Schools that teach robotics from age ten up need a small tracked robot car that pupils build, program and drive themselves. It runs on classroom floors and carpet, steers by its two tracks, and measures the distance ahead with an ultrasonic head. Pupils program it over a USB-B lead or by Bluetooth. They take the cells out without tools, and a cell put in the wrong way round must do no harm. The robot is often jammed against furniture and picked up by its front end.

The buyer makes construction kits and has its own metal and plastics lines. Its moulds may have two side slides at most. Pupils do the final building with a spanner, hexagon keys and a screwdriver, so anything that needs soldering or a press must arrive ready made.

The robot must join the buyer's existing range, which uses M4 screws on an 8 mm grid. It must also charge from the range's wall charger: 8.4 V, 1 A, with a 3.5 x 1.35 mm barrel plug.

| Target | Value |
|---|---|
| Volume | 10,000 kits a year |
| Length, width, height, ready to drive | at most 280 x 200 x 120 mm |
| Mass, ready to drive | at most 1.1 kg |
| Supply | 7.4 V nominal |
| Speed on a level floor | at least 0.4 m/s |
| Torque that each drive must bear when jammed | 0.49 N m |
| Clearance between floor and underside | at least 10 mm |
| Driving time on one charge | at least 45 min |
| Lifting by the front end | whole robot, no damage |

# The design

**What the floor and the pupils ask of it**

At the 1.1 kg limit the robot weighs 10.8 N. With a friction of 0.8, one track can push 0.8 x 10.8 / 2 = 4.3 N before it slips. One turn of a wheel moves 203 mm of track, an effective radius of 32.3 mm, so the wheel needs 0.14 N m. A jammed drive gives 0.49 / 0.0323 = 15 N of track pull. If the jammed run passes round the idler, that wheel is pulled with 30 N. Lifting by the front puts up to 11 N on the far end of whatever carries the head.

**Decisions**

1. **Motors at opposite corners.** A gear motor of the needed torque is 60 mm long from gearbox face to shaft tail. Two on one axle need 120 mm, and there are 97 mm between their brackets. Widening the frame by 23 mm would make the robot 199 mm wide and use up the limit. So the left motor drives at the front and the right one at the rear. Each side is then the other turned half round, and both use the same parts.

2. **Controller behind, battery in front.** A battery on top of the controller would end at 69 + 27 + 3.4 + 27.5 = 127 mm, above the 120 mm limit. A boom on a 24 mm post carries the battery ahead of the controller, and the ultrasonic head on its front end. The battery then ends at 107 mm.

3. **Short tracks, set wide.** The axles are 133.9 mm apart and the tracks 147.8 mm between centres. Turning on the spot takes about 0.8 x 10.8 x 133.9 / (4 x 147.8) = 2.0 N per track, less than half its grip.

4. **A 1:45 gear motor.** The 25 mm motor is rated at 0.18 N m and 188 rpm at 9 V, so about 155 rpm at 7.4 V. That gives 155 x 0.203 / 60 = 0.52 m/s. Half the reduction would double the speed but leave 0.09 N m, too little to use the track's grip.

5. **Linked tracks, not a one-piece belt.** Pupils can open a linked track, repair it and shorten it. Each has 26 TPU links at 18.1 mm pitch, which is five teeth of the wheel's rims. A 2 mm steel pin grips a 1.8 mm bore at one end of each link and runs in 2.3 mm at the other. A tooth across the link drives, a lug between the rims guides.

6. **Slots in place of a sprung tensioner.** The slots give each motor 9.3 mm of travel, but the front bracket meets the cross beam after 8.3 mm. Dropping one link shortens the centre distance by 18.1 / 2 = 9.05 mm. A worn track can lose a link, though the front-driven one only once it hangs about 1.5 mm slack.

7. **One wheel moulding, used eight times.** A wheel is two like acetal halves, face to face, located by pegs. The bore takes either a driven hub or two 4 x 8 x 3 mm flanged bearings.

8. **Drive wheels on the motor shaft.** An aluminium hub with a set screw on the shaft's flat carries the wheel. Two M4 screws on a 16 mm circle take 0.49 / (2 x 0.008) = 31 N each. An outer bearing would need another beam outside the track. The price is that the wheel hangs 23 mm outside the gearbox's front bush.

9. **Idlers on fixed axles.** The 30 N pull acts 16.9 mm outside the axle's shoulder: 507 N mm on a 3.98 mm section is 82 MPa. Annealed 304 yields at about 205 MPa. At the beam's face the nut must hold 30 x 18.9 = 567 N mm; its preload and the stress in the thread there are still to be worked out.

10. **A perforated frame.** The side beams are 178 x 10 x 4 mm in 6061-T6. Two 102 mm channels in 6063-T6 join them, with M4 threads in their extruded ports. A third is bolted back to back on the rear one and carries the controller. The motor brackets are 2.5 mm 5052 sheet. Their M4 threads are 32 mm apart and take 15 N each from a jammed drive's torque.

11. **Two 18650 cells in series.** They give 7.4 V and suit the 8.4 V charger. In the holders, ribs about 5.4 mm apart at the minus end keep out a cell's 6.6 mm button, so a reversed cell does not go in. A protection board carries a 5 A fuse and the charging socket. Two motors at 0.7 A and 0.2 A of electronics draw 1.6 A.

12. **Two straps round the battery.** The battery is a likely grip at the front, and hook-and-loop pads alone may let go when the robot is lifted by it. So two 12 mm hook-and-loop straps run round battery and plate, clear of the leads and the USB plug. When the battery is held level, the robot's weight acts about 88 mm behind the pads' front edge. The straps pull 37 mm behind that edge and 11 mm before it, so they bear 10.8 x 88 / (37 - 11) = 37 N together and the nearer one 37 x 41 / 70 = 22 N. Its ends overlap by 40 mm: 22 / (40 x 12) = 0.046 N/mm2, where hook and loop holds about 0.07 in shear. The plate bends with 37 x 28 / 119 = 9 MPa, and acrylic breaks at about 65. That is spread evenly over the width left between the holes; at the two screws' holes it is higher, and not worked out yet.

13. **A stall cut-off for each motor.** A jammed motor makes about 12 W of heat and can burn a hand. So a circuit on the controller board, which the pupil's program cannot override, switches a motor off when its current stays too high, and keeps it off until the slide switch has been turned off and on. Its limit lies between the rated 0.7 A and the 1.4 x 6 / 8.4 = 1.0 A that a stalled motor still draws on an empty pack. Its delay lets a motor start.

**Making**

- Post, boom and cross beams: sawn from extruded profiles, drilled and tapped; the cross beams' corner slots are milled. The 8 mm grid runs along them.
- Side beams: sawn and milled from bar.
- Brackets: stamped and folded, with an inside bend radius equal to the sheet's thickness.
- Hubs and collars: turned. Axles and track pins: cold headed.
- Links, wheel halves, spacers, battery case, tray and cover: moulded, with draft and two slides at most. At 520,000 links a year, the link's mould is the busiest.
- Battery plate: laser-cut 3 mm acrylic, notched so that a USB-B plug has 60 mm in front of its socket, or about 50 mm with the battery on.
- Bought: gear motors, bearings, cells, connectors, transducers, radio, straps and screws.
- Boards are soldered, idler wheels pressed together with their bearings and the battery case welded before packing.

**Leads**

- Each motor's black and white pair leaves its plug downward, passes between the cross beams and ends in the four-pole terminal at the controller's back.
- The round supply lead returns under the battery to the barrel socket beside that terminal.
- The head's flat cable runs under the battery to the first front port. It is wired pin to pin, because a reversed cord would swap the supply.

**Assembly and service**

1. Bolt two cross beams back to back. Screw the lower of them and the front cross beam to the side beams, then fit the post and boom.
2. Screw each motor to its bracket, and the bracket loosely to its beam.
3. Push on hub spacer and hub, tighten the set screw on the flat, and screw on the drive wheel.
4. Tighten each idler axle in its beam, then add spacer, wheel and collar.
5. Screw the controller to the upper cross beam.
6. Close the tracks with their pins, draw the motors outward and tighten them.
7. Fit head, battery plate and battery, stick the two straps under the plate and close them round the battery, then plug in the leads.

Once the two straps are opened by hand, the battery peels off its hook-and-loop pads. Its lid slides off under a thumb, and a ribbon lifts the first cell.

**Check against the brief**

| Target | Verdict |
|---|---|
| 10,000 a year | moulds, dies and extruded profiles suit it; not shown until the link mould's cavities and cycle are set |
| 280 x 200 x 120 mm | met: about 250 x 176 x 110 mm, over the straps |
| 1.1 kg | not shown: 950 g is an estimate; the parts' masses are to be added up |
| 7.4 V | met: two cells in series |
| 0.4 m/s | met by working: 0.52 m/s; track drag to be tested |
| 0.49 N m jammed | met by working for the M4 screws (31 N, under 4 MPa) and the axle outside its shoulder; the axle's thread and the set screw's hold on the flat to be worked out; link teeth and gearbox to be tested |
| 10 mm clearance | met: about 21 mm under the motor plugs, about 14 mm under the lowest motor lead |
| 45 min | to be tested: needs 1.6 x 0.75 = 1.2 Ah, and a 2 Ah cell leaves a margin |
| Front lift | met by working at the post: about 150 N per screw, where 3 mm of whole thread hold over 2,000 N. Not shown with a grip on the battery (22 N in the nearer strap) or on the head: the plate and the sensor board are to be worked out at their screw holes, then tested |
| M4, 8 mm grid; charger | met: 4.2 mm holes on the grid; 3.5 x 1.35 mm socket for 1 A, two cells at 4.2 V |
| Two slides | met: link, lid, tray and cover need at most two, the rest none |
| Carpet, distance ahead, USB-B and Bluetooth | not shown: the parts are drawn, their working is to be tested |

**Weak spots, none yet accepted by the buyer**

- The gearbox's bushes are the drive wheel's only bearings and will wear first; their life is to be worked out.
- Nothing takes up track slack until someone moves the motor.
- Pupils push each track pin into a tight bore by hand; the force that this takes is to be tested.
- Nothing but the stall cut-off limits the motor current. Until it acts, two jammed motors draw about 3 A, below the fuse, and the pupil's program must brake a motor before it reverses it. A motor that stalls at part power or in pulses may stay under the cut-off's limit and still grow hot. So before release a heating test, with such stalls too, has to set the current and the delay.
- The post's cross holes interrupt its screw threads, and the screws block four of its six holes.

- The slide switch is the only stop; the buyer must say whether a class needs another.

design.py (build123d, millimetres) builds the pieces and their assembly, and ends with product, the parts list, where each made piece names the folder of its shop programs. Its other words: bodies: what moves as one, the first standing still; joins: how the copies of a body hold; joints: a tree, each at 0 in the pose drawn; holds_by: the pair that keeps a setting, or hand, or load; couples: gears, screws, belts and cables; rolls: how it runs on the floor; cables: drawn only; order: each copy with the way it comes from, and how far; show: about six seconds of the product at work; along: threaded on before the wire is fixed; in_place: wound, tied or threaded where it sits; yearly: how many are made in a year; spec: the ratings, loads, sizes and flows of such a product; drives: what moves each axis. Part 1 of 3:

FILE: design.py
"""Tracked school robot: a frame of perforated beams, two gear motors, two link tracks, ultrasonic head, battery and controller."""
import math

from build123d import *


# Kit grid
GRID = 8
HOLE = 4.2  # passes an M4 screw or a 4 mm shaft
M4, M3 = 4, 3
PORT_D = 3.3  # screw port of an extruded profile, the core size of M4
HEAD_FLATS, HEAD_H, HEAD_KEY = 7, 2.8, 2.5  # the kit's screws take a spanner or a key
SCREW_LENGTHS = (8, 10, 18, 22)
DRAFT = 1
FINE_DRAFT = 0.6

# Track link and pin
LINKS = 26
PITCH = 18.1  # five teeth of the wheel's rims
LINK_W, LINK_T = 26, 4.8
KNUCKLE_IN, KNUCKLE_OUT = 3.3, 8.2  # from the middle to the two splits of the hinge
KNUCKLE_GAP = 0.3
KNUCKLE_ROOM = 2.7
STUD_D, STUD_H = 4.4, 1.4
STUDS = [(0, 2.7), (-9, 12.2), (9, 12.2)]
LINK_HOLE_D, LINK_HOLE_X, LINK_HOLE_Y = 3.6, 9.7, 7.5
HORN_L, HORN_T, HORN_H = 12.4, 1.3, 6.2
TOOTH_SPAN, TOOTH_ROOT, TOOTH_TIP, TOOTH_H = 15.4, 2.2, 0.8, 1.8  # the drive tooth meshes with both rims
LUG_W, LUG_L, LUG_H = 9.4, 7.6, 3.4  # guides the link between the rims
LUG_LEAD, LUG_CORNER, LUG_CORE = 1.7, 3, 2.6  # its sloping flanks lead it in
LUG_RIB_W, LUG_RIB_H, LUG_RIB_PITCH = 0.7, 0.4, 2
PIN_D, PIN_L = 2, 26.2
PIN_HEAD_D, PIN_HEAD_H = 4.4, 1.1
PIN_GRIP_D, PIN_RUN_D = 1.8, 2.3
PIN_KNURL = (-4.5, -0.5)  # bites the first knuckle
RUN_HOLE_Y = PITCH - (PIN_RUN_D - PIN_D) / 2  # the taut track has the full pitch
LEFT_PHASE, RIGHT_PHASE = 10, 0  # angle of a pin above the level, at the motor's end of each track

# Wheel: two like halves, each a spur gear with an MXL pulley
RIM_TEETH, RIM_MODULE, RIM_W = 56, 1, 2.7
DRUM_TEETH, DRUM_D, DRUM_W, DRUM_WALL = 78, 50, 5, 2.4
DRUM_GROOVE = 0.7
WHEEL_HALF = RIM_W + DRUM_W
WHEEL_SEAT, WHEEL_SEAT_R = 7, 12.5  # the sunk face that hub, screws and bearings bear on
WHEEL_BORE, WHEEL_HUB_R = 8.3, 11.5
WHEEL_GRIP_D, WHEEL_RIB_W = 7.9, 1.2  # six crush ribs hold an 8 mm bearing
WHEEL_WEB, WHEEL_POCKET, WHEEL_POCKET_R = 2, 1.5, 24
WHEEL_EYE_D = 7.4
WHEEL_EYES = [(2 * GRID, 0), (20, 45)]  # radius and first angle of two rings of four holes
PEG_D, PEG_H, PEG_R, PEG_ANGLE = 2.4, 3.5, 18.5, 22.5
PEG_PRESS, PEG_LEAD = 0.09, 0.5

# Frame
IDLER_Y, WHEELBASE = 8.5 * GRID, 133.9  # the idler stands in a hole of the beam, the motor where the track is taut
BEAM_L, BEAM_H, BEAM_T, BEAM_CORNER = 178, 10, 4, 4
TAKE_UP, SHAFT_SLOT = 1.3, 4.8  # the motor's slots join two holes and run so far past the outer one
CROSS_L, CROSS_W, CROSS_H, CROSS_T = 102, 25, 9.5, 2
CROSS_CORNER, CROSS_END_R = 4, 2
CROSS_PORT = 5  # from the web's face to the screw ports
CROSS_BOSS_Y, CROSS_BOSS_H, CROSS_THREAD = 5.3, 8.4, 7.5
CROSS_SLOT_END = 5.6
CROSS_BIG_HOLE = 7
FRONT_CROSS_Y, REAR_CROSS_Y = -28, 12
SLIDE_W, SLIDE_T = 24, 8
SLIDE_GROOVE_W, SLIDE_GROOVE_DEEP = 3.4, 5.5
SLIDE_THREAD = 12
POST_L, BOOM_L = 24, 108
BOOM_W, BOOM_WALL = 29, 2
BOOM_CORNER, BOOM_CHANNEL = 2, 8  # the web's edges, and the channel between the screw ports
BOOM_NICK_W, BOOM_NICK = 0.8, 1.2  # between each leg and its screw port's boss
BRACKET_T, BRACKET_R = 2.5, 14.5
BRACKET_BEND = BRACKET_T  # the tightest inside radius that the sheet bears
BRACKET_TOP, BRACKET_FLANGE = 29.5, 10.5
BRACKET_FLANGE_HOLE, BRACKET_TIP_R = 7.2, 2
PILOT_HOLE, MOTOR_SCREW_HOLE, MOTOR_SCREW_SINK = 7.2, 3.4, 6.8
EAR_R, EAR_TIP = 5, 20.5

# Gear motor 25GA-370, 9 V, 1:45
GEARBOX_D, GEARBOX_L, GEARBOX_WALL = 25, 21, 0.7
GEARBOX_FRONT, GEARBOX_BACK = 4, 3
PILOT_D, PILOT_H = 7, 2  # ends inside the bracket
MOTOR_HOLES = 17
SHAFT_D, SHAFT_L, SHAFT_FLAT, SHAFT_FLAT_L = 3.98, 25, 1.5, 15  # the long shaft reaches through beam, spacer and hub
CAN_D, CAN_L, CAN_WALL = 24.4, 31, 0.8
ROTOR_D, ROTOR_SHAFT, ROTOR_TAIL = 15.6, 2, 8
GEAR_PIN = 1.5
PINION_TEETH, PINION_SHIFT = 10, 0.35
STAGES = [(0.3, 30), (0.35, 25), (0.35, 25), (0.4, 24)]  # module and the wheel's teeth
GEAR_LEVELS = [(-17.8, -16.3, -13.6), (-15.8, -14, -10.6), (-13, -11, -4.2)]  # foot, step and top of each gear
OUTPUT_GEAR = (-8, -4.2)
MIDDLE_PLATE = (-10.4, -8.2)
SECOND_PIN_R = 6.4
MOTOR_BOARD_D, BOARD_T = 26, 1.6
MOTOR_TAB_Y, MOTOR_TAB_HOLE, MOTOR_TAIL_HOLE = 9, 1.8, 6.8
MOTOR_SOCKET_X, MOTOR_TONGUE_X, MOTOR_TONGUE_W = 9.5, 14.2, 10

# Hub, idler axle and bearings
HUB_D, HUB_FLANGE = 24, 5
HUB_PILOT_D, HUB_PILOT_L = 7.8, 7
HUB_HOLE_ANGLE = 45  # from the set screw to the wheel's screws
HUB_SCREW_L, SET_SCREW_L = 8, 3
HUB_PLAY = 0.2  # between its spacer and the beam
BEARING_BORE, BEARING_D, BEARING_W, BEARING_FLANGE_D, BEARING_FLANGE = 4, 8, 3, 9.2, 0.6  # MF84ZZ
INNER_RING_D = 5.2
SPACER_D, SPACER_L = 7.2, 11.3
SHOULDER_D, SHOULDER_L, SHOULDER_ROOM = 5.6, 2, 0.15  # the nut draws the axle's shoulder against the beam, inside the spacer
NOSE_D, NOSE_L = 5.8, 0.5  # bears on the inner ring alone
COLLAR_D, COLLAR_L = 9, 6.5
AXLE_L, AXLE_THREAD, AXLE_END = 43, 8.5, 0.5
AXLE_FLAT_L = 3.4  # seats the collar's set screw
AXLE_SLOT_W, AXLE_SLOT_DEEP = 0.8, 0.9  # a screwdriver holds the axle against its lock nut
CHAMFER = 0.3

# Battery
CASE_L, CASE_W, CASE_H, CASE_TOP, CASE_WALL, CASE_EDGE, CASE_RIDGE = 100, 48, 27.5, 31, 1.8, 2, 3
CASE_FILLET = 1  # in the inside corners
LID_X, LID_SEAM, LID_GAP = -31, 7.4, 0.15
LID_NOTCH, LID_NOTCH_W = 5, 10
LID_RAIL_T, LID_RAIL_FOOT, CASE_LIP = 1.2, 4.5, 17.7
LID_TIP, LID_TONGUE_W, LID_TONGUE_T = -43, 10, 1.5
LID_CATCH, LID_BEAD, LID_LEAD, LID_RAMP = 0.8, 0.6, 3, 45  # the catch stands in a groove behind a bead; its ramp lets go under a thumb
WELD_INSET, WELD_W, WELD_H, WELD_MELT = 1.4, 0.7, 0.7, 0.25  # energy director
CASE_VENT = 2.6
CHARGE_X, CHARGE_HOLE, CHARGE_PIN_HOLE = -48, 4.4, 1.8  # 3.5 x 1.35 barrel socket for the kit's 8.4 V charger
CHARGE_WELL_D, CHARGE_WELL = 8.5, 1  # takes the plug's grip, so that its 9.5 mm barrel goes home
CHARGE_PIN = 1.3  # centre pin
CHARGE_MOUTH = 3.9  # opening for the plug
CHARGE_WIDE = 6.4  # body width
CHARGE_HIGH = 6.5  # height of the front block
CHARGE_BLOCK = 2.5  # length of the front block
CHARGE_LEN = 11.5  # body length
CHARGE_FRONT = 10.8  # from the origin to the front face
CHARGE_AXIS = 3.6  # the plug's axis above the board
CHARGE_DEEP = 8.5  # depth that the plug enters
CHARGE_SLEEVE = 5  # from the origin forward to the sleeve's terminal
CHARGE_SIDE = [3.3, 2.5]  # the switch's terminal: sideways, forward
CHARGE_TAB = [1.6, 0.3, 3]  # terminals: width, thickness, length below the board
CELL_D, CELL_L = 18.4, 65  # 18650
CELL_X, CELL_Y, CELL_Z = 9.4, 9.6, -1.2
CONTACT_T, CONTACT_W, CONTACT_FOOT, CONTACT_TOP = 0.35, 10.8, -7.5, 9.5  # heights from the cell's axis
CONTACT_BARB, CONTACT_BARB_Z = 0.35, -5
TONGUE_W, TONGUE_L, TONGUE_ROOT, TONGUE_ANGLE, TONGUE_BEND, TONGUE_GAP = 4.6, 9, 6.6, 15, 1.4, 0.8
TONGUE_RELIEF = 0.4
TONGUE_FREE = 4.5  # degrees further than it sits: 0.7 mm of preload on the cell
HOLDER_SPAN, HOLDER_WALL, HOLDER_TOP = 35.2, 1.6, 5
MINUS_STOP, MINUS_GAP = 2.4, 5.6  # ribs that stop the cell's flat end and are too close for its button
PLUS_STOP, PLUS_GAP, PLUS_TOP = 3.7, 8.8, 1.3  # ribs that stop its shoulder and pass the button alone
CRADLE_X, CRADLE_TOP, SIGN_X, SIGN_L = 20, -6, 26, 5
CELL_WIRE_D = 1.2
RIBBON_X, RIBBON_W, RIBBON_T, RIBBON_TAIL = -1, 10, 0.2, 6  # lifts the first cell out
GUARD_X, GUARD_Z, GUARD_L, GUARD_W, GUARD_SCREW_Y, GUARD_HOLE = -37.3, -CHARGE_AXIS - BOARD_T, 18, 34, 13.5, 2.4  # protection board
GUARD_PADS = {"B+": (6.5, -9.3), "BM": (6.5, -2), "B-": (6.5, 2), "P+": (-6.5, -9.3), "P-": (-6.5, 11.8)}
LEAD_D, LEAD_X = 3.5, -40
GROMMET_D, GROMMET_NECK, GROMMET_FLANGE_D, GROMMET_IN = 5.4, 5, 7.8, 6.3
PLATE_L, PLATE_W, PLATE_T, PLATE_CORNER = 96, 48, 3, 4
PLATE_NOTCH_W, PLATE_NOTCH = 16, 16  # with it a USB-B plug has 60 mm in front of its socket
PAD_L, PAD_W, PAD_T, PAD_X, PAD_Y = 24, 20, 1.7, 26, -3
STRAP_W, STRAP_T, STRAP_XS = 12, 1.5, (-29, 41)  # clear of the leads and of the USB plug
STRAP_LAP = 8  # the overlap ends so far below the case's ridge
BATTERY_Y = -80

# Ultrasonic head
SENSOR_W, SENSOR_H, SENSOR_CORNER = 100, 24, 5
SENSOR_RISE = 16  # from the screws to the transducers
SENSOR_TAB_TOP, SENSOR_TAB_FOOT = 40, 24
TRANSDUCER_D, TRANSDUCER_L, TRANSDUCER_X, TRANSDUCER_MOUTH = 16, 12, 20, 13.4
TRANSDUCER_LEGS, TRANSDUCER_HOLE = (-5, 5), 1
SENSOR_HOLE, JACK_HOLE = 4.3, 0.9
JACK_PEGS, JACK_PEG_HOLE = [(-3.8, 16.4), (3.8, 16.4)], 3.2  # the 4P4C socket's split snap pegs
JACK_BARB_D, JACK_BARB_H, JACK_SLIT = 3.8, 1.4, 0.7
JACK_PINS = [(-1.9, 7.5), (-0.63, 10.04), (0.63, 7.5), (1.9, 10.04)]
SENSOR_JACK_Y = 11.5

# Controller
CONTROLLER_Y, DECK_Z = 24, 69
COVER_W, COVER_D, COVER_H, COVER_WALL, COVER_CORNER, COVER_SHOULDER = 108, 76, 27, 2, 8, 14
COVER_EDGE, COVER_STEP_EDGE, COVER_FILLET = 3.5, 1.5, 1
COVER_STEP_X, COVER_STEP_Y, COVER_STEP_H = 35, -20, 13
REAR_STEP_X, REAR_STEP_Y, REAR_STEP_H = -36.5, 26, 19.5  # over the supply socket
LEAD_WAY_Y, LEAD_WAY_W, LEAD_WAY_H = 0, 14, 9.5  # the pin ports' leads leave by this notch
CATCH_W, CATCH_DROP, BARB_W, BARB = 26, 4.5, 12, 0.6
TRAY_WALL, TRAY_SKIRT, TRAY_FLARE, TRAY_ARCH = 2, 15, 15, 26
LUG_HOLE = 4.4
TRAY_NOTCH_X, TRAY_NOTCH_Y = 46, 20  # clears the motor bracket along its slots
BOARD_W, BOARD_D, BOARD_LIFT, BOARD_HOLE = 102, 70, 3.5, 3.2
BOARD_SCREWS = [(x, y) for x in (-46, 46) for y in (-12, 12)]
MOUTH_Y = 35.5
RJ_W, RJ_L, RJ_H = 11.1, 18, 14.7
RJ_PLUG_W, RJ_PLUG_H, RJ_PLUG_IN, RJ_AXIS, RJ_LATCH = 7.6, 6.6, 9, 6, 1.4
RJ_PEGS, RJ_PEG_HOLE = [(-3.75, 7.9), (3.75, 7.9)], 3.2  # from the mouth
RJ_XS = [-26 + 12.5 * k for k in range(4)]
USB_X, USB_W, USB_L, USB_H = 26, 12, 16.5, 10.9  # USB-B
USB_TABS, USB_TAB_HOLE = [(-6, 10.3), (6, 10.3)], 2.3
SWITCH_X, SWITCH_Y = -41, -32.5
SWITCH_TABS, SWITCH_TAB_HOLE = [(-4.1, 3), (4.1, 3)], 1.5
BUTTON_X, BUTTON_Y = 43, -27
POWER_LAMP_X, POWER_LAMP_Y = -42, -25
DC_X, DC_W, DC_L, DC_H, DC_AXIS, DC_BARREL = -42, 9, 14.5, 11, 6.5, 5.5  # 5.5 x 2.1 barrel
DC_PINS, DC_PIN_HOLE = [(0, 13.75), (0, 7.75), (4.7, 10.75)], 1.6
TERMINAL_X, TERMINAL_PITCH, TERMINAL_W, TERMINAL_L, TERMINAL_H = -25.5, 3.81, 16.6, 9.2, 7.2  # MC 1,5/4-G-3,81
TERMINAL_PLUG_L, TERMINAL_PLUG_H, TERMINAL_PLUG_IN = 16.1, 11.1, 6.5  # MC 1,5/4-ST-3,81
PORT_XS = [-8.5 + 15.7 * k for k in range(4)]
PORT_WINDOW = 14.4  # passes the 13.8 mm flange of a JST PHR-6 plug
PH_PITCH, PH_L, PH_H = 2, 7.6, 4.8  # JST PH
RADIO_X, RADIO_Y = 36, -8
WIRE_D = 1.6
PLUG_GRIP = 0.02  # how far a plug presses its socket

LOW = (Align.CENTER, Align.CENTER, Align.MIN)
HIGH = (Align.CENTER, Align.CENTER, Align.MAX)


def tan(degrees):
    return math.tan(math.radians(degrees))


def polar(radius, degrees):
    return radius * math.cos(math.radians(degrees)), radius * math.sin(math.radians(degrees))


def solve(miss, low, high):
    """Where a rising function passes zero."""
    for _ in range(40):
        middle = (low + high) / 2
        low, high = (middle, high) if miss(middle) < 0 else (low, middle)
    return middle


def on_loop(run, radius):
    """The point (y, height over the axles) at that length along the pins' path, from its front, over the top."""
    half = WHEELBASE + math.pi * radius
    turns, run = divmod(run + math.pi * radius / 2, half)
    angle = min(run / radius, math.pi)
    side = -1 if turns % 2 else 1
    return IDLER_Y - WHEELBASE / 2 + side * (-WHEELBASE / 2 - radius * math.sin(angle) + run - angle * radius), -side * radius * math.cos(angle)


def pin_runs(phase, radius):
    runs = [math.radians(phase) * radius]
    for _ in range(LINKS):
        last = on_loop(runs[-1], radius)
        runs.append(solve(lambda run: math.dist(on_loop(run, radius), last) - PITCH, runs[-1], runs[-1] + 2 * PITCH))
    return runs


def pin_circle(phase):
    """The radius round the wheels at which the chain closes."""
    def slack(radius):
        runs = pin_runs(phase, radius)
        return 2 * (WHEELBASE + math.pi * radius) - (runs[-1] - runs[0])
    return solve(slack, PITCH, 2 * PITCH)


def track_pins(phase):
    radius = pin_circle(phase)
    return [on_loop(run, radius) for run in pin_runs(phase, radius)]


# Levels and stations that follow from the sizes
AXLE_Z = pin_circle(LEFT_PHASE) + LINK_T / 2 + STUD_H
BEAM_X = CROSS_L / 2
MOTOR_X, MOTOR_Y = BEAM_X - BRACKET_T, IDLER_Y - WHEELBASE
WHEEL_X = BEAM_X + BEAM_T + SPACER_L + BEARING_FLANGE + WHEEL_SEAT
HUB_X = WHEEL_X - WHEEL_SEAT - HUB_FLANGE
HUB_SPACER_L = HUB_X - BEAM_X - BEAM_T - HUB_PLAY
COLLAR_X = WHEEL_X + WHEEL_SEAT + BEARING_FLANGE
SHOULDER_Z = AXLE_L - (COLLAR_X + COLLAR_L - BEAM_X - BEAM_T)
WEB_Z = AXLE_Z + CROSS_PORT
BOOM_Z = WEB_Z + POST_L + SLIDE_T / 2
BOOM_BACK = FRONT_CROSS_Y + GRID / 2
SENSOR_Y = BOOM_BACK - BOOM_L
PLATE_Z = BOOM_Z + SLIDE_T / 2
BATTERY_Z = PLATE_Z + PLATE_T + 2 * PAD_T + CASE_H / 2
BEAM_HOLES = [(k + 0.5 - BEAM_L // GRID / 2) * GRID for k in range(BEAM_L // GRID)]
SLOT_TRAVEL = GRID + TAKE_UP  # over half a pitch: a worn track can lose a link
BEAM_SLOTS = [(2 * k * GRID - IDLER_Y + (GRID - TAKE_UP) / 2, HOLE if k else SHAFT_SLOT) for k in (-1, 0, 1)]
COLLAR_SET_Z = (COLLAR_L + NOSE_L) / 2
AXLE_FLAT_Z = AXLE_L - COLLAR_L + COLLAR_SET_Z
CROSS_SLOTS = [side * k * GRID for side in (-1, 1) for k in (1, 3, 5)]
CROSS_EYES = [k * GRID for k in range(-4, 5, 2)]
PLATE_SCREWS = [(x, -GRID / 2) for x in (-GRID, GRID)]
PLATE_HOLES = [(i * GRID, (j + 0.5) * GRID) for i in range(-5, 6) for j in range(-3, 3) if abs(i) == 5 or j == -3 or j == 2 and i < 2] + PLATE_SCREWS
CHARGE_HOLES = [(CHARGE_X + CHARGE_FRONT - GUARD_X - ahead, -side) for side, ahead in ((0, 0), (0, CHARGE_SLEEVE), CHARGE_SIDE)]
LID_TONGUE_Z = CASE_H / 2 - CASE_WALL - LID_BEAD - 0.1
CASE_SLANT = math.degrees(math.atan((CASE_W - CASE_TOP) / CASE_H))
RIDGE_IN = CASE_RIDGE / math.cos(math.radians(CASE_SLANT)) - CASE_RIDGE  # what the blend takes off the ridge


def slide_holes(length):
    return [(k + 0.5) * GRID for k in range(length // GRID)]


def gear_pins():
    """Where the three gear pins stand: each lies one centre distance from the axis before it."""
    spans = [module * (teeth + PINION_TEETH) / 2 for module, teeth in STAGES]
    radii, angle = [spans[0], SECOND_PIN_R, spans[3]], 32
    pins = [polar(radii[0], angle)]
    for a, b, span in zip(radii, radii[1:], spans[1:]):
        angle += math.degrees(math.acos((a * a + b * b - span * span) / (2 * a * b)))
        pins.append(polar(b, angle))
    return pins


def gear_phases():
    """For each stage, the angle of a tooth of its pinion and of its wheel: tooth faces gap."""
    axes = [(0, 0), *gear_pins(), (0, 0)]
    lines = [math.degrees(math.atan2(b[1] - a[1], b[0] - a[0])) for a, b in zip(axes, axes[1:])]
    return [(line, line + 180 + 180 / teeth) for line, (_, teeth) in zip(lines, STAGES)]


def gear_outline(module, teeth, shift=0.0, phase=0.0):
    """Involute teeth of 20 degrees with backlash; the first tooth points along phase."""
    pitch_r = module * teeth / 2
    base, tip, root = pitch_r * math.cos(math.radians(20)), pitch_r + module * (1 + shift), pitch_r - module * (1.25 - shift)

    def half(radius):
        lean = math.acos(min(base / radius, 1))
        return math.degrees((math.pi / 2 + 2 * shift * tan(20) - 0.1) / teeth + tan(20) - math.radians(20) - math.tan(lean) + lean)

    radii = [root, (max(root, base) + tip) / 2, tip]
    edges = []
    for k in range(teeth):
        at = phase + 360 * k / teeth
        rising, falling = ([polar(r, at + side * half(r)) for r in radii] for side in (-1, 1))
        edges += [Edge.make_three_point_arc(*rising), Edge.make_line(rising[2], falling[2]), Edge.make_three_point_arc(*falling[::-1]),
                  Edge.make_line(falling[0], polar(root, at + 360 / teeth - half(root)))]
    with BuildSketch() as outline:
        add(Face(Wire(edges)))
    return outline.sketch


def turned(profile):
    """A body of revolution about z from its (radius, z) corners."""
    with BuildPart() as body:
        with BuildSketch(Plane.XZ):
            Polygon(*profile, align=None)
        revolve(axis=Axis.Z)
    return body.part


def dome(diameter, height):
    with BuildPart() as cap:
        with BuildSketch(Plane.XZ):
            with BuildLine():
                Polyline((0, height), (0, 0), (diameter / 2, 0))
                TangentArc((0, height), (diameter / 2, 0), tangent=(1, 0))
            make_face()
        revolve(axis=Axis.Z)
    return cap.part


def block(x0, x1, y0, y1, z0, z1, draft=0.0, corner=0.0):
    """A block from z0 to z1 that narrows toward z1 by the draft angle."""
    lean = abs(z1 - z0) * tan(draft)
    with BuildPart() as body:
        for z, less in ((z0, 0), (z1, lean)):
            with BuildSketch(Plane(((x0 + x1) / 2, (y0 + y1) / 2, z))):
                if corner:
                    RectangleRounded(abs(x1 - x0) - 2 * less, abs(y1 - y0) - 2 * less, corner - less)
                else:
                    Rectangle(abs(x1 - x0) - 2 * less, abs(y1 - y0) - 2 * less)
        loft(ruled=True)
    return body.part


def brick(x0, x1, y0, y1, z0, z1):
    with BuildPart() as body:
        with Locations(((x0 + x1) / 2, (y0 + y1) / 2, (z0 + z1) / 2)):
            Box(abs(x1 - x0), abs(y1 - y0), abs(z1 - z0))
    return body.part


def bar(plane, corners, half):
    """An outline in that plane, drawn out to both sides."""
    with BuildPart() as body:
        with BuildSketch(plane):
            Polygon(*corners, align=None)
        extrude(amount=half, both=True)
    return body.part


# ---------------------------------------------------------------- track and wheels

def make_track_link():
    """x across, y from the three-knuckle pin to the two-knuckle pin, z out of the loop."""
    middle, play = (KNUCKLE_IN + KNUCKLE_OUT) / 2, KNUCKLE_GAP / 2
    with BuildPart() as link:
        with BuildSketch(Plane.YZ):
            with Locations((PITCH / 2, 0)):
                SlotCenterToCenter(PITCH, LINK_T)
            Circle(PIN_GRIP_D / 2, mode=Mode.SUBTRACT)
            with Locations((RUN_HOLE_Y, 0)):
                Circle(PIN_RUN_D / 2, mode=Mode.SUBTRACT)
        extrude(amount=LINK_W / 2, both=True)
        with BuildSketch():  # room for the neighbours' knuckles, and two holes
            with Locations((-middle, 0), (middle, 0)):
                Rectangle(KNUCKLE_OUT - KNUCKLE_IN + KNUCKLE_GAP, 2 * KNUCKLE_ROOM)
            with Locations((0, PITCH)):
                Rectangle(2 * (KNUCKLE_IN + play), 2 * KNUCKLE_ROOM)
            with Locations((-LINK_W / 2, PITCH), (LINK_W / 2, PITCH)):
                Rectangle(LINK_W - 2 * (KNUCKLE_OUT - play), 2 * KNUCKLE_ROOM)
            with Locations((-LINK_HOLE_X, LINK_HOLE_Y), (LINK_HOLE_X, LINK_HOLE_Y)):
                Circle(LINK_HOLE_D / 2)
        extrude(amount=LINK_T, both=True, mode=Mode.SUBTRACT)
        with Locations(*[(x, y, LINK_T / 2) for x, y in STUDS]):
            add(dome(STUD_D, STUD_H))
        for side in (-1, 1):  # guide horns
            x = side * (LINK_W - HORN_T) / 2
            with BuildSketch(Plane((x, PITCH / 2, -LINK_T / 2))):
                Rectangle(HORN_T, HORN_L)
            with BuildSketch(Plane((x, PITCH / 2, -LINK_T / 2 - HORN_H))):
                Rectangle(HORN_T - 2 * HORN_H * tan(DRAFT), 1.6)
            loft(ruled=True)
        with BuildSketch(Plane.YZ):  # drive tooth
            with Locations((PITCH / 2, -LINK_T / 2)):
                Polygon((-TOOTH_ROOT / 2, 0), (-TOOTH_TIP / 2, -TOOTH_H), (TOOTH_TIP / 2, -TOOTH_H), (TOOTH_ROOT / 2, 0), align=None)
        extrude(amount=TOOTH_SPAN / 2, both=True)
        crown = -LINK_T / 2 - LUG_H
        for z, less_x, less_y in ((-LINK_T / 2, 0, 0), (crown + LUG_LEAD, 0.1, 0.1), (crown, 0.1 + LUG_LEAD, 0.6)):  # guide lug
            with BuildSketch(Plane((0, PITCH / 2, z))):
                RectangleRounded(LUG_W - 2 * less_x, LUG_L - 2 * less_y, LUG_CORNER - less_x)
        loft(ruled=True)
        with Locations((0, PITCH / 2, crown)), GridLocations(0, LUG_RIB_PITCH, 1, 3):
            Box(LUG_W - 2 * LUG_LEAD - 1.4, LUG_RIB_W, LUG_RIB_H, align=HIGH)
        with Locations((0, PITCH / 2)):
            add(block(-LUG_CORE / 2, LUG_CORE / 2, -LUG_CORE / 2, LUG_CORE / 2, crown - 1, 0, DRAFT), mode=Mode.SUBTRACT)
    return link.part


def pin_profile():
    r, head = PIN_D / 2, PIN_HEAD_D / 2
    crown = [(head * math.cos(math.radians(a)), 0.4 + (PIN_HEAD_H - 0.4) * math.sin(math.radians(a))) for a in (0, 30, 55)]
    return [(0, -PIN_L), (r - CHAMFER, -PIN_L), (r, -PIN_L + 0.6), (r, 0), (head, 0), *crown, (0, PIN_HEAD_H)]


def make_track_pin():
    profile = pin_profile()
    with BuildPart() as pin:
        with BuildSketch(Plane.XZ):
            with BuildLine():
                Polyline(profile[-1], *profile[:6])
                ThreePointArc(profile[5], profile[7], profile[-1])
            make_face()
        revolve(axis=Axis.Z)
    return pin.part


def drum_outline():
    r, step = DRUM_D / 2, 360 / DRUM_TEETH
    corners = [(r - DRUM_GROOVE, -0.2), (r - DRUM_GROOVE, 0.2), (r, 0.33), (r, 0.67)]
    with BuildSketch() as outline:
        Polygon(*[polar(radius, (k + part) * step) for k in range(DRUM_TEETH) for radius, part in corners], align=None)
    return outline.sketch


def make_wheel_half():
    """z = 0 is the face where the two halves meet."""
    hollow = WHEEL_HALF - WHEEL_POCKET - WHEEL_WEB
    lean = hollow * tan(DRAFT)
    inner, peg = DRUM_D / 2 - DRUM_WALL, (PEG_D + PEG_PRESS) / 2
    with BuildPart() as wheel:
        extrude(drum_outline(), amount=DRUM_W)
        extrude(Plane.XY.offset(DRUM_W) * gear_outline(RIM_MODULE, RIM_TEETH), amount=RIM_W)
        add(turned([(WHEEL_HUB_R - lean, 0), (inner + lean, 0), (inner, hollow), (WHEEL_HUB_R, hollow)]), mode=Mode.SUBTRACT)
        with PolarLocations(PEG_R, 2, PEG_ANGLE):  # pegs key the halves together
            Cone(1.8, 1.8 + lean, hollow, align=LOW)
            add(turned([(0, 0), (peg, 0), (peg - (PEG_H - PEG_LEAD) * tan(FINE_DRAFT), PEG_LEAD - PEG_H), (peg - 0.2, -PEG_H), (0, -PEG_H)]))
        with PolarLocations(PEG_R, 2, -PEG_ANGLE):
            Cone(2.5, 2.5 + lean, hollow, align=LOW)
            Cylinder(PEG_D / 2, hollow, align=LOW, mode=Mode.SUBTRACT)
        with BuildSketch(Plane.XY.offset(WHEEL_HALF)):  # pockets between the spokes and eyes
            Circle(WHEEL_POCKET_R)
            Circle(WHEEL_HUB_R + 0.2, mode=Mode.SUBTRACT)
            with PolarLocations(2 * GRID, 4):
                Rectangle(2.5 * GRID, WHEEL_WEB, mode=Mode.SUBTRACT)
            for radius, angle in WHEEL_EYES:
                with PolarLocations(radius, 4, angle):
                    Circle(WHEEL_EYE_D / 2, mode=Mode.SUBTRACT)
                    with Locations((WHEEL_EYE_D / 2 if angle else -WHEEL_EYE_D / 2, 0)):
                        Rectangle(WHEEL_EYE_D / 2, WHEEL_EYE_D / 2, mode=Mode.SUBTRACT)
        extrude(amount=-WHEEL_POCKET, mode=Mode.SUBTRACT)
        with BuildSketch():
            Circle(WHEEL_BORE / 2)
            with PolarLocations(WHEEL_GRIP_D / 2, 6):
                Rectangle(WHEEL_RIB_W, WHEEL_RIB_W, align=(Align.MIN, Align.CENTER), mode=Mode.SUBTRACT)
            with PolarLocations(GRID, 8):
                Circle(HOLE / 2)
            for radius, angle in WHEEL_EYES:
                with PolarLocations(radius, 4, angle):
                    Circle(HOLE / 2)
        extrude(amount=WHEEL_HALF, mode=Mode.SUBTRACT)
        with Locations((0, 0, WHEEL_SEAT)):  # seat and lead-in; a bearing's flange stops on this face
            Cylinder(WHEEL_SEAT_R, WHEEL_HALF, align=LOW, mode=Mode.SUBTRACT)
            Cone(WHEEL_BORE / 2 - CHAMFER, WHEEL_BORE / 2 + 0.1, CHAMFER + 0.1, align=HIGH, mode=Mode.SUBTRACT)
    return wheel.part


def make_hub():
    """z = 0 is the flange's face toward the motor; the set screw stands in its rim, on +y."""
    c, bore, flange, pilot, end = CHAMFER, M4 / 2, HUB_D / 2, HUB_PILOT_D / 2, HUB_FLANGE + HUB_PILOT_L
    with BuildPart() as hub:
        add(turned([(bore + c, 0), (flange - c, 0), (flange, c), (flange, HUB_FLANGE - c), (flange - c, HUB_FLANGE), (pilot, HUB_FLANGE),
                    (pilot, end - c), (pilot - c, end), (bore, end), (bore, c)]))
        with PolarLocations(GRID, 4, HUB_HOLE_ANGLE):
            Cylinder(M4 / 2, HUB_FLANGE, align=LOW, mode=Mode.SUBTRACT)
        with Locations((0, 0, HUB_FLANGE / 2)):
            Cylinder(M3 / 2, HUB_D, rotation=(-90, 0, 0), align=LOW, mode=Mode.SUBTRACT)
    return hub.part


def make_hub_spacer():
    """The hub is pushed up to it; it turns with the shaft, as a thrust ring against the beam."""
    r, bore, half = SPACER_D / 2, HOLE / 2, HUB_SPACER_L / 2
    waist = r - half * tan(FINE_DRAFT)
    with BuildPart() as spacer:
        add(turned([(bore, 0), (waist, 0), (r, half), (waist, HUB_SPACER_L), (bore, HUB_SPACER_L)]))
    return spacer.part


def axle_profile(thread, journal):
    """With those radii for the threaded end and the bearings' seat."""
    shoulder, top = SHOULDER_D / 2, SHOULDER_Z + SHOULDER_L
    return [(0, 0), (M4 / 2 - AXLE_END, 0), (thread, thread - M4 / 2 + AXLE_END), (thread, AXLE_THREAD), (M4 / 2, AXLE_THREAD + 0.4), (M4 / 2, SHOULDER_Z), (shoulder, SHOULDER_Z),
            (shoulder, top - CHAMFER), (shoulder - CHAMFER, top), (journal, top), (journal, AXLE_L - AXLE_END), (journal - AXLE_END, AXLE_L), (0, AXLE_L)]


def make_axle():
    """z = 0 is the threaded end; the flat faces +y."""
    with BuildPart() as axle:
        add(turned(axle_profile(M4 / 2, SHAFT_D / 2)))
        with Locations((0, SHAFT_FLAT + M4 / 2, AXLE_FLAT_Z)):
            Box(M4, M4, AXLE_FLAT_L, mode=Mode.SUBTRACT)
        with Locations((0, 0, AXLE_L)):
            Box(2 * M4, AXLE_SLOT_W, AXLE_SLOT_DEEP, align=HIGH, mode=Mode.SUBTRACT)
    return axle.part


def make_collar():
    """z = 0 bears on the inner ring; the set screw stands on +y."""
    c, bore, r = CHAMFER, M4 / 2, COLLAR_D / 2
    with BuildPart() as collar:
        add(turned([(bore + c, 0), (NOSE_D / 2, 0), (NOSE_D / 2, NOSE_L), (r - c, NOSE_L), (r, NOSE_L + c), (r, COLLAR_L - c), (r - c, COLLAR_L), (bore, COLLAR_L), (bore, c)]))
        with Locations((0, 0, COLLAR_SET_Z)):
            Cylinder(M3 / 2, COLLAR_D, rotation=(-90, 0, 0), align=LOW, mode=Mode.SUBTRACT)
    return collar.part


def make_spacer():
    """z = 0 bears on the beam, round the axle's shoulder; the nose bears on the inner ring."""
    r, nose, bore, room, deep = SPACER_D / 2, NOSE_D / 2, HOLE / 2, (SHOULDER_D + SHOULDER_ROOM) / 2, SHOULDER_L + SHOULDER_ROOM
    lean = tan(FINE_DRAFT)
    with BuildPart() as spacer:
        add(turned([(room + deep * lean, 0), (r, 0), (r - SPACER_L * lean, SPACER_L - NOSE_L), (nose, SPACER_L), (bore, SPACER_L), (bore + (SPACER_L - deep) * lean, deep), (room, deep)]))
    return spacer.part


def make_bearing_inner():
    with BuildPart() as ring:
        Cylinder(INNER_RING_D / 2, BEARING_W, align=LOW)
        Cylinder(BEARING_BORE / 2, BEARING_W, align=LOW, mode=Mode.SUBTRACT)
    return ring.part


def make_bearing_outer():
    """With its shields; the flange lies on top."""
    shield, lip, seat = INNER_RING_D / 2 + 0.05, BEARING_D / 2 - 0.5, BEARING_W - BEARING_FLANGE
    with BuildPart() as ring:
        add(turned([(shield, 0.25), (lip, 0.25), (lip, 0), (BEARING_D / 2, 0), (BEARING_D / 2, seat), (BEARING_FLANGE_D / 2, seat),
                    (BEARING_FLANGE_D / 2, BEARING_W), (lip, BEARING_W), (lip, BEARING_W - 0.25), (shield, BEARING_W - 0.25)]))
    return ring.part


# ---------------------------------------------------------------- frame

def make_side_beam():
    with BuildPart() as beam:
        with BuildSketch():
            RectangleRounded(BEAM_L, BEAM_H, BEAM_CORNER)
            with Locations(*[(x, 0) for x in BEAM_HOLES]):
                Circle(HOLE / 2, mode=Mode.SUBTRACT)
            for x, width in BEAM_SLOTS:
                with Locations((x, 0)):
                    SlotCenterToCenter(SLOT_TRAVEL, width, mode=Mode.SUBTRACT)
        extrude(amount=BEAM_T)
    return beam.part


def cross_section():
    """An extruded U, its web's outer face at height 0 and its legs down, with an open screw port in each corner."""
    top = (Align.CENTER, Align.MAX)
    with BuildSketch() as section:
        RectangleRounded(CROSS_W, 3 * CROSS_H, CROSS_CORNER, align=top)
        Rectangle(2 * CROSS_W, CROSS_H, align=top, mode=Mode.INTERSECT)
        with Locations((0, -CROSS_T)):
            RectangleRounded(2 * CROSS_BOSS_Y, CROSS_H, 0.5, align=top, mode=Mode.SUBTRACT)
        with Locations((0, -CROSS_BOSS_H)):
            RectangleRounded(CROSS_W - 2 * CROSS_T, CROSS_H, 0.5, align=top, mode=Mode.SUBTRACT)
        fillet([v for v in section.vertices() if abs(abs(v.X) - CROSS_BOSS_Y) + abs(v.Y + CROSS_BOSS_H) < 0.01], 2.4)
        with Locations((-GRID, -CROSS_PORT), (GRID, -CROSS_PORT)):
            Circle(PORT_D / 2, mode=Mode.SUBTRACT)
        with Locations((0, -CROSS_PORT)):
            Rectangle(2 * GRID, PORT_D / 2, mode=Mode.SUBTRACT)
    return section.sketch


def make_cross_beam():
    """z = 0 is the outer face of its web."""
    with BuildPart() as beam:
        extrude(Plane.YZ * cross_section(), amount=CROSS_L / 2, both=True)
        with BuildSketch(Plane.XZ):
            RectangleRounded(CROSS_L, 2 * CROSS_H, CROSS_END_R, align=(Align.CENTER, Align.MAX))
        extrude(amount=CROSS_W, both=True, mode=Mode.INTERSECT)
        with BuildSketch():
            with Locations(*[(x, 0) for x in CROSS_EYES]):
                Circle(CROSS_BIG_HOLE / 2)
            with Locations(*[(x, y) for x in CROSS_SLOTS for y in (-GRID, 0, GRID)]):
                Circle(HOLE / 2)
        extrude(amount=-CROSS_H, mode=Mode.SUBTRACT)
        with BuildSketch():  # slots round the corners
            with Locations(*[(x, side * CROSS_W / 2) for x in CROSS_SLOTS for side in (-1, 1)]):
                Rectangle(HOLE, CROSS_W - 2 * GRID)
        extrude(amount=-CROSS_SLOT_END, mode=Mode.SUBTRACT)
        with Locations(*[(x, 0, -CROSS_SLOT_END) for x in CROSS_SLOTS]):
            Cylinder(HOLE / 2, CROSS_W, rotation=(90, 0, 0), mode=Mode.SUBTRACT)
        with Locations(*[(x, y, -CROSS_PORT) for x in (-CROSS_L / 2, CROSS_L / 2) for y in (-GRID, GRID)]):
            Cylinder(M4 / 2, 2 * CROSS_THREAD, rotation=(0, 90, 0), mode=Mode.SUBTRACT)
    return beam.part


def slide_section():
    """The extruded 24 x 8 profile, with a screw groove on +y and two screw ports."""
    with BuildSketch() as section:
        RectangleRounded(SLIDE_W, SLIDE_T, 0.8)
        with Locations((0, SLIDE_T / 2)):
            SlotOverall(2 * SLIDE_GROOVE_DEEP, SLIDE_GROOVE_W, rotation=90, mode=Mode.SUBTRACT)
        with Locations((-GRID, 0), (GRID, 0)):
            Circle(PORT_D / 2, mode=Mode.SUBTRACT)
    return section.sketch


def boom_section():
    """An extruded U as high as the post is thick, its web on +y, with a boss round each of its two screw ports."""
    with BuildSketch() as section:
        Rectangle(BOOM_W, SLIDE_T)
        fillet(section.vertices().group_by(Axis.Y)[-1], BOOM_CORNER)
        with Locations((0, SLIDE_T / 2 - BOOM_WALL)):
            RectangleRounded(BOOM_CHANNEL, SLIDE_T, 0.5, align=(Align.CENTER, Align.MAX), mode=Mode.SUBTRACT)
        with Locations(*[(side * ((BOOM_W - BOOM_NICK_W) / 2 - BOOM_WALL), -SLIDE_T / 2) for side in (-1, 1)]):
            SlotOverall(2 * BOOM_NICK, BOOM_NICK_W, rotation=90, mode=Mode.SUBTRACT)
        fillet(section.vertices().group_by(Axis.Y)[0], 0.3)
        with Locations((-GRID, 0), (GRID, 0)):
            Circle(PORT_D / 2, mode=Mode.SUBTRACT)
    return section.sketch


def ported_beam(section, length, tapped_ends):
    with BuildPart() as beam:
        extrude(section, amount=length)
        with Locations(*[(x, 0, z) for x in (-GRID, GRID) for z in tapped_ends]):
            Cylinder(M4 / 2, 2 * SLIDE_THREAD, mode=Mode.SUBTRACT)
        with Locations(*[(x, 0, z) for x in (-GRID, GRID) for z in slide_holes(length)]):
            Cylinder(HOLE / 2, SLIDE_T, rotation=(90, 0, 0), mode=Mode.SUBTRACT)
    return beam.part


def make_post():
    return ported_beam(slide_section(), POST_L, (0, POST_L))


def make_boom():
    return ported_beam(boom_section(), BOOM_L, (BOOM_L,))


def bracket_plate(top):
    """The outline of the bracket's plate round the motor's axis, up to that height."""
    with BuildSketch() as plate:
        Circle(BRACKET_R)
        Rectangle(2 * BRACKET_R, top, align=(Align.CENTER, Align.MIN))
        SlotOverall(2 * EAR_TIP, 2 * EAR_R)
        fillet([v for v in plate.vertices() if abs(abs(v.Y) - EAR_R) < 0.01 and abs(v.X) < BRACKET_R + 0.01], 0.9)
    return plate.sketch


def make_motor_bracket():
    """The motor bears on z = 0; y is up, and the flange points along z."""
    bend = BRACKET_BEND + BRACKET_T
    fold = BRACKET_TOP - bend
    with BuildPart() as bracket:
        extrude(bracket_plate(fold), amount=BRACKET_T)
        with BuildSketch(Plane.YZ):
            with Locations((fold, bend)):
                Circle(bend)
                Circle(BRACKET_BEND, mode=Mode.SUBTRACT)
                Rectangle(bend, bend, align=(Align.MIN, Align.MAX), mode=Mode.INTERSECT)
            with Locations((BRACKET_TOP, bend)):
                Rectangle(BRACKET_T, BRACKET_FLANGE - bend, align=(Align.MAX, Align.MIN))
        extrude(amount=BRACKET_R, both=True)
        fillet(bracket.edges().filter_by(Axis.Y).group_by(Axis.Z)[-1], BRACKET_TIP_R)
        with Locations(Plane.XY.offset(BRACKET_T)):
            Hole(PILOT_HOLE / 2)
            with Locations((-2 * GRID, 0), (2 * GRID, 0)):
                Hole(M4 / 2)
            with Locations((-GRID, 2 * GRID), (GRID, 2 * GRID)):
                Hole(HOLE / 2)
            with Locations((0, -MOTOR_HOLES / 2), (0, MOTOR_HOLES / 2)):
                CounterSinkHole(MOTOR_SCREW_HOLE / 2, MOTOR_SCREW_SINK / 2, counter_sink_angle=90)
        with Locations(*[(x, BRACKET_TOP, BRACKET_FLANGE_HOLE) for x in (-GRID, 0, GRID)]):
            Cylinder(HOLE / 2, 2 * bend, rotation=(90, 0, 0), mode=Mode.SUBTRACT)
    return bracket.part


# ---------------------------------------------------------------- gear motor: z along the shaft from the gearbox's face, x down

def make_gearbox_case():
    inside = GEARBOX_D / 2 - GEARBOX_WALL
    floor, roof = GEARBOX_BACK - GEARBOX_L, -GEARBOX_FRONT
    pins = gear_pins()
    with BuildPart() as case:
        Cylinder(GEARBOX_D / 2, GEARBOX_L, align=HIGH)
        chamfer(case.edges().filter_by(GeomType.CIRCLE), 0.4)
        Cylinder(PILOT_D / 2, PILOT_H, align=LOW)
        add(turned([(GEARBOX_D / 2 - 0.2, -7.3), (GEARBOX_D, -7.3), (GEARBOX_D, -7), (GEARBOX_D / 2 - 0.2, -7)]), mode=Mode.SUBTRACT)  # seam of the two halves
        with Locations((0, 0, floor)):
            Cylinder(inside, roof - floor, align=LOW, mode=Mode.SUBTRACT)
            Cylinder(ROTOR_SHAFT / 2 + 1, GEARBOX_BACK, align=HIGH, mode=Mode.SUBTRACT)
        with BuildSketch(Plane.XY.offset(MIDDLE_PLATE[0])):
            Circle(inside)
            Circle(1.02, mode=Mode.SUBTRACT)
            with Locations(pins[2]):
                Circle(3, mode=Mode.SUBTRACT)
        extrude(amount=MIDDLE_PLATE[1] - MIDDLE_PLATE[0])
        for (x, y), (foot, _, top), end in zip(pins, GEAR_LEVELS, (MIDDLE_PLATE[0], MIDDLE_PLATE[0], roof)):
            with Locations((x, y, floor)):
                Cylinder(GEAR_PIN / 2, end - floor, align=LOW)
                Cylinder(1, foot - 0.1 - floor, align=LOW)
            with Locations((x, y, end)):
                Cylinder(1, end - top - 0.1, align=HIGH)
        with Locations((0, 0, roof)):
            Cylinder(M4 / 2 + 0.01, GEARBOX_FRONT + PILOT_H, align=LOW, mode=Mode.SUBTRACT)
        with Locations((-MOTOR_HOLES / 2, 0), (MOTOR_HOLES / 2, 0)):
            Cylinder(M3 / 2, GEARBOX_FRONT, align=HIGH, mode=Mode.SUBTRACT)
    return case.part


def compound_gear(k):
    """The wheel of stage k with the pinion of the next, about its own pin."""
    foot, step, top = GEAR_LEVELS[k]
    phases = gear_phases()
    with BuildPart() as gear:
        extrude(Plane.XY.offset(foot) * gear_outline(*STAGES[k], -PINION_SHIFT, phases[k][1]), amount=step - foot)
        extrude(Plane.XY.offset(step) * gear_outline(STAGES[k + 1][0], PINION_TEETH, PINION_SHIFT, phases[k + 1][0]), amount=top - step)
        Cylinder(GEAR_PIN / 2 + 0.02, GEARBOX_L, align=HIGH, mode=Mode.SUBTRACT)
    return gear.part


def make_first_gear():
    return compound_gear(0)


def make_second_gear():
    return compound_gear(1)


def make_third_gear():
    return compound_gear(2)


def make_output_shaft():
    """With its gear; the flat faces +y."""
    foot, top = OUTPUT_GEAR
    with BuildPart() as shaft:
        add(turned([(0, MIDDLE_PLATE[0]), (1, MIDDLE_PLATE[0]), (1, foot), (SHAFT_D / 2, foot), (SHAFT_D / 2, SHAFT_L - CHAMFER), (SHAFT_D / 2 - CHAMFER, SHAFT_L), (0, SHAFT_L)]))
        extrude(Plane.XY.offset(foot) * gear_outline(*STAGES[3], -PINION_SHIFT, gear_phases()[3][1]), amount=top - foot)
        add(brick(-M4, M4, SHAFT_FLAT, M4, SHAFT_L - SHAFT_FLAT_L, SHAFT_L), mode=Mode.SUBTRACT)
    return shaft.part


def make_motor_can():
    """z = 0 is the can's front."""
    r = CAN_D / 2
    with BuildPart() as can:
        Cylinder(r, CAN_L, align=HIGH)
        fillet(can.edges().filter_by(GeomType.CIRCLE).sort_by(Axis.Z)[-1], 1)
        with Locations((0, 0, -CAN_L)):
            Cylinder(3.2, 2.2, align=HIGH)  # boss of the rear bush
        with Locations((0, 0, -1.5)):
            Cylinder(r - CAN_WALL, CAN_L - 3.5, align=HIGH, mode=Mode.SUBTRACT)
        Cylinder(ROTOR_SHAFT / 2 + 0.02, 2 * CAN_L, align=HIGH, mode=Mode.SUBTRACT)
        for angle in (0, 180):
            for turn in (-118, -85):  # lanced tongues that hold the magnets
                with BuildSketch(Plane((*polar(r, angle + turn), -13), x_dir=(0, 0, 1), z_dir=(*polar(1, angle + turn), 0))):
                    Polygon((-5, 0), (-2, -1), (4.5, -1), (4.5, 1), (-2, 1), align=None)
                extrude(amount=-0.6, mode=Mode.SUBTRACT)
            with Locations(Location((*polar(r, angle - 100), 1.6 - CAN_L), (0, 0, angle - 100))):
                Box(1, 2.6, 3.2, mode=Mode.SUBTRACT)  # crimp of the end cap
        with Locations((0, 0, -2)), PolarLocations(r, 6, 0):
            Box(0.8, 2, 1, mode=Mode.SUBTRACT)
        with Locations((0, -MOTOR_TAB_Y, -CAN_L), (0, MOTOR_TAB_Y, -CAN_L)):
            Box(1.4, 0.4, 3.2, align=HIGH)  # solder tabs
        for side in (-1, 1):  # brushes
            add(brick(-0.8, 0.8, side * 2.55, side * (r - CAN_WALL), 2 - CAN_L, 5 - CAN_L))
    return can.part


def make_motor_magnet():
    with BuildPart() as magnet:
        with BuildSketch(Plane.XZ):
            with Locations((ROTOR_D / 2 + 0.4, -5)):
                Rectangle(CAN_D / 2 - CAN_WALL - ROTOR_D / 2 - 0.4, 17, align=(Align.MIN, Align.MAX))
        revolve(axis=Axis.Z, revolution_arc=130)
    return magnet.part

def make_rotor():
    """Shaft, three wound poles, commutator and pinion; z = 0 is the can's front."""
    pinion = GEARBOX_L + GEAR_LEVELS[0][0]
    with BuildPart() as rotor:
        with BuildSketch(Plane.XY.offset(-6)):
            Circle(ROTOR_D / 2)
            with PolarLocations(ROTOR_D / 2, 3, 60):
                Rectangle(7, 1.6, mode=Mode.SUBTRACT)
        extrude(amount=-15)
        with Locations((0, 0, -13.5)), PolarLocations(4.2, 3):
            Cylinder(2.4, 21)
        tail, r = -CAN_L - ROTOR_TAIL, ROTOR_SHAFT / 2
        add(turned([(0, tail), (r, tail), (r, 2.1 - CAN_L), (2.5, 2.1 - CAN_L), (2.5, -1.6), (r, -1.6), (r, pinion), (0, pinion)]))
        extrude(Plane.XY.offset(pinion) * gear_outline(STAGES[0][0], PINION_TEETH, PINION_SHIFT, gear_phases()[0][0]), amount=1.7)
    return rotor.part


def make_motor_board():
    """Its underside lies on the can."""
    with BuildPart() as board:
        with BuildSketch() as outline:
            Circle(MOTOR_BOARD_D / 2)
            Rectangle(MOTOR_TONGUE_X, MOTOR_TONGUE_W, align=(Align.MIN, Align.CENTER))
            fillet(outline.vertices().filter_by(lambda v: v.X > 0), 1)
            Circle(MOTOR_TAIL_HOLE / 2, mode=Mode.SUBTRACT)
            with Locations((0, -MOTOR_TAB_Y), (0, MOTOR_TAB_Y)):
                Circle(MOTOR_TAB_HOLE / 2, mode=Mode.SUBTRACT)
        extrude(amount=BOARD_T)
    return board.part


def ph_socket(poles):
    """JST PH, side entry: it stands on z = 0, its mouth at y = 0 facing -y."""
    half = (poles + 1) * PH_PITCH / 2 + 0.95 * (poles == 2)
    with BuildPart() as socket:
        add(brick(-half, half, 0, PH_L, 0, PH_H))
        add(brick(-poles * PH_PITCH / 2 - 0.45, poles * PH_PITCH / 2 + 0.45, 0, 4.6, 0.6, PH_H - 0.6), mode=Mode.SUBTRACT)
        add(brick(-1, 1, 0, 3.6, 1, PH_H), mode=Mode.SUBTRACT)  # keyway
        add(brick(-half, half, 6, PH_L, PH_H - 1.6, PH_H), mode=Mode.SUBTRACT)
    return socket.part


def make_motor_socket():
    return ph_socket(2)


def make_motor_port():
    return ph_socket(6)


def make_motor_plug():
    with BuildPart() as plug:
        add(brick(-PH_PITCH - 0.45 - PLUG_GRIP, PH_PITCH + 0.45 + PLUG_GRIP, -1.8, 4.6, 0.6, PH_H - 0.6))
        add(brick(-2.9, 2.9, -1.8, -1, 0.3, PH_H))
        add(brick(-0.9, 0.9, -1, 3.4, 1, PH_H - 0.1))
    return plug.part


# ---------------------------------------------------------------- battery: z = 0 is the joint of base and top

def case_half(inset):
    """The upper half of the six-sided case, so much inside its skin."""
    end, height = CASE_L / 2 - inset, CASE_H / 2 - inset
    ridge, top, lean = case_wall_y(0, inset), case_wall_y(height, inset), height * tan(DRAFT)
    with BuildPart() as half:
        with BuildSketch(Plane.YZ) as section:
            Polygon((ridge, 0), (top, height), (-top, height), (-ridge, 0), (-top, -height), (top, -height), align=None)
            fillet(section.vertices().group_by(Axis.Y)[1], CASE_RIDGE - inset)
        extrude(amount=CASE_L, both=True)
        add(bar(Plane.XZ, [(-end, 0), (end, 0), (end - lean, height), (lean - end, height)], CASE_W), mode=Mode.INTERSECT)
        edges = [e for e in half.edges() if e.center().Z > height - 0.1 or e.center().Z > 0.1 and abs(e.center().X) > end - 1]
        fillet(edges, CASE_FILLET + CASE_WALL - inset if inset else CASE_EDGE)
    return half.part


def case_wall_y(z, inset=CASE_WALL):
    """Half the width of the case at that height, so much inside its skin."""
    return CASE_W / 2 - inset / math.cos(math.radians(CASE_SLANT)) - abs(z) * tan(CASE_SLANT)


def case_holes():
    """The vent in the lid's end, the charger's way in and the way out for the lead."""
    with BuildPart() as holes:
        with Locations((CASE_L / 2, 0, 0)):
            Cylinder(CASE_VENT / 2, 2 * CASE_WALL + 1, rotation=(0, 90, 0))
        with Locations((-CASE_L / 2, 0, 0)):
            Cylinder(CHARGE_HOLE / 2, 2 * CASE_WALL + 1, rotation=(0, 90, 0))
            Cylinder(CHARGE_WELL_D / 2, 2 * CHARGE_WELL, rotation=(0, 90, 0))
        with Locations((LEAD_X, CASE_W / 2, 0)):
            Cylinder(GROMMET_D / 2, 2 * GROMMET_NECK, rotation=(90, 0, 0))
    return holes.part


def lid_field(gap):
    """All that lies above the seam and on the lid's side of it."""
    x, w = LID_X + gap, CASE_TOP / 2 - CASE_EDGE
    edge = [(x, w), (x + LID_NOTCH, LID_NOTCH_W / 2 + gap / 2)]
    with BuildPart() as field:
        for z, lean in ((LID_SEAM + gap, 0), (CASE_H, (CASE_H - LID_SEAM) * tan(FINE_DRAFT) * (1 if gap else -1))):
            with BuildSketch(Plane.XY.offset(z)):
                corners = [(x, CASE_W), *edge, *[(a, -b) for a, b in edge[::-1]], (x, -CASE_W), (CASE_L, -CASE_W), (CASE_L, CASE_W)]
                Polygon(*[(a + lean, b) for a, b in corners], align=None)
        loft(ruled=True)
    return field.part


def case_room():
    """The hollow of the top: it runs out through the end that the lid closes."""
    with BuildPart() as room:
        add(case_half(CASE_WALL))
        add(bar(Plane.YZ.offset(CASE_L / 2), [(-case_wall_y(0), 0), (case_wall_y(0), 0), (case_wall_y(LID_SEAM), LID_SEAM), (-case_wall_y(LID_SEAM), LID_SEAM)], 2 * CASE_WALL))
        add(brick(LID_X + 0.5, CASE_L / 2 + 2 * CASE_WALL, -CASE_LIP, CASE_LIP, 0, LID_SEAM))
    return room.part


def catch_ridge(grow):
    """The lid's catch, or with grow its groove under the roof."""
    crest = CASE_H / 2 - CASE_WALL + LID_CATCH
    x = LID_TIP + LID_LEAD + 0.5 + grow
    return bar(Plane.XZ, [(LID_TIP - grow, LID_TONGUE_Z), (x + (crest + grow - LID_TONGUE_Z) / tan(LID_RAMP), LID_TONGUE_Z), (x, crest + grow), (LID_TIP + LID_LEAD - grow, crest + grow)],
               LID_TONGUE_W / 2 + 2 * grow)


def weld_bead(foot, tip, high):
    """A ridge, or its groove, along both sides and the closed end of the rim."""
    x, y = (CASE_L - CASE_WALL) / 2, CASE_W / 2 - WELD_INSET
    section = [(-foot / 2, 0), (foot / 2, 0), (tip / 2, high), (-tip / 2, high)]
    with BuildPart() as bead:
        for side in (-1, 1):
            add(bar(Plane.YZ, [(side * y + u, z) for u, z in section], x - CASE_EDGE + foot / 2))
        add(bar(Plane.XZ, [(u - x, z) for u, z in section], y - CASE_EDGE + foot / 2))
    return bead.part


def weld_groove():
    return weld_bead(WELD_W + 0.3, WELD_W, WELD_H - WELD_MELT)


def lead_seat():
    """Half the flat seat on which the grommet's flange takes a pull on the lead."""
    with BuildPart() as seat:
        add(block(LEAD_X - GROMMET_NECK, LEAD_X + GROMMET_NECK, CASE_W / 2 - GROMMET_NECK, CASE_W / 2, GROMMET_NECK, 0, DRAFT))
        add(case_half(CASE_WALL - 0.1), mode=Mode.INTERSECT)
    return seat.part


def make_battery_top():
    roof, x = CASE_H / 2 - CASE_WALL, LID_TIP + LID_LEAD
    with BuildPart() as top:
        add(case_half(0))
        add(case_room(), mode=Mode.SUBTRACT)
        add(bar(Plane.XZ, [(x, roof), (x + 1, roof - LID_BEAD), (x + 3, roof - LID_BEAD), (x + 5, roof)], LID_TONGUE_W / 2))
        add(lid_field(0), mode=Mode.SUBTRACT)
        add(catch_ridge(0.1), mode=Mode.SUBTRACT)
        add(lead_seat())
        add(weld_groove(), mode=Mode.SUBTRACT)
        add(case_holes(), mode=Mode.SUBTRACT)
    return top.part
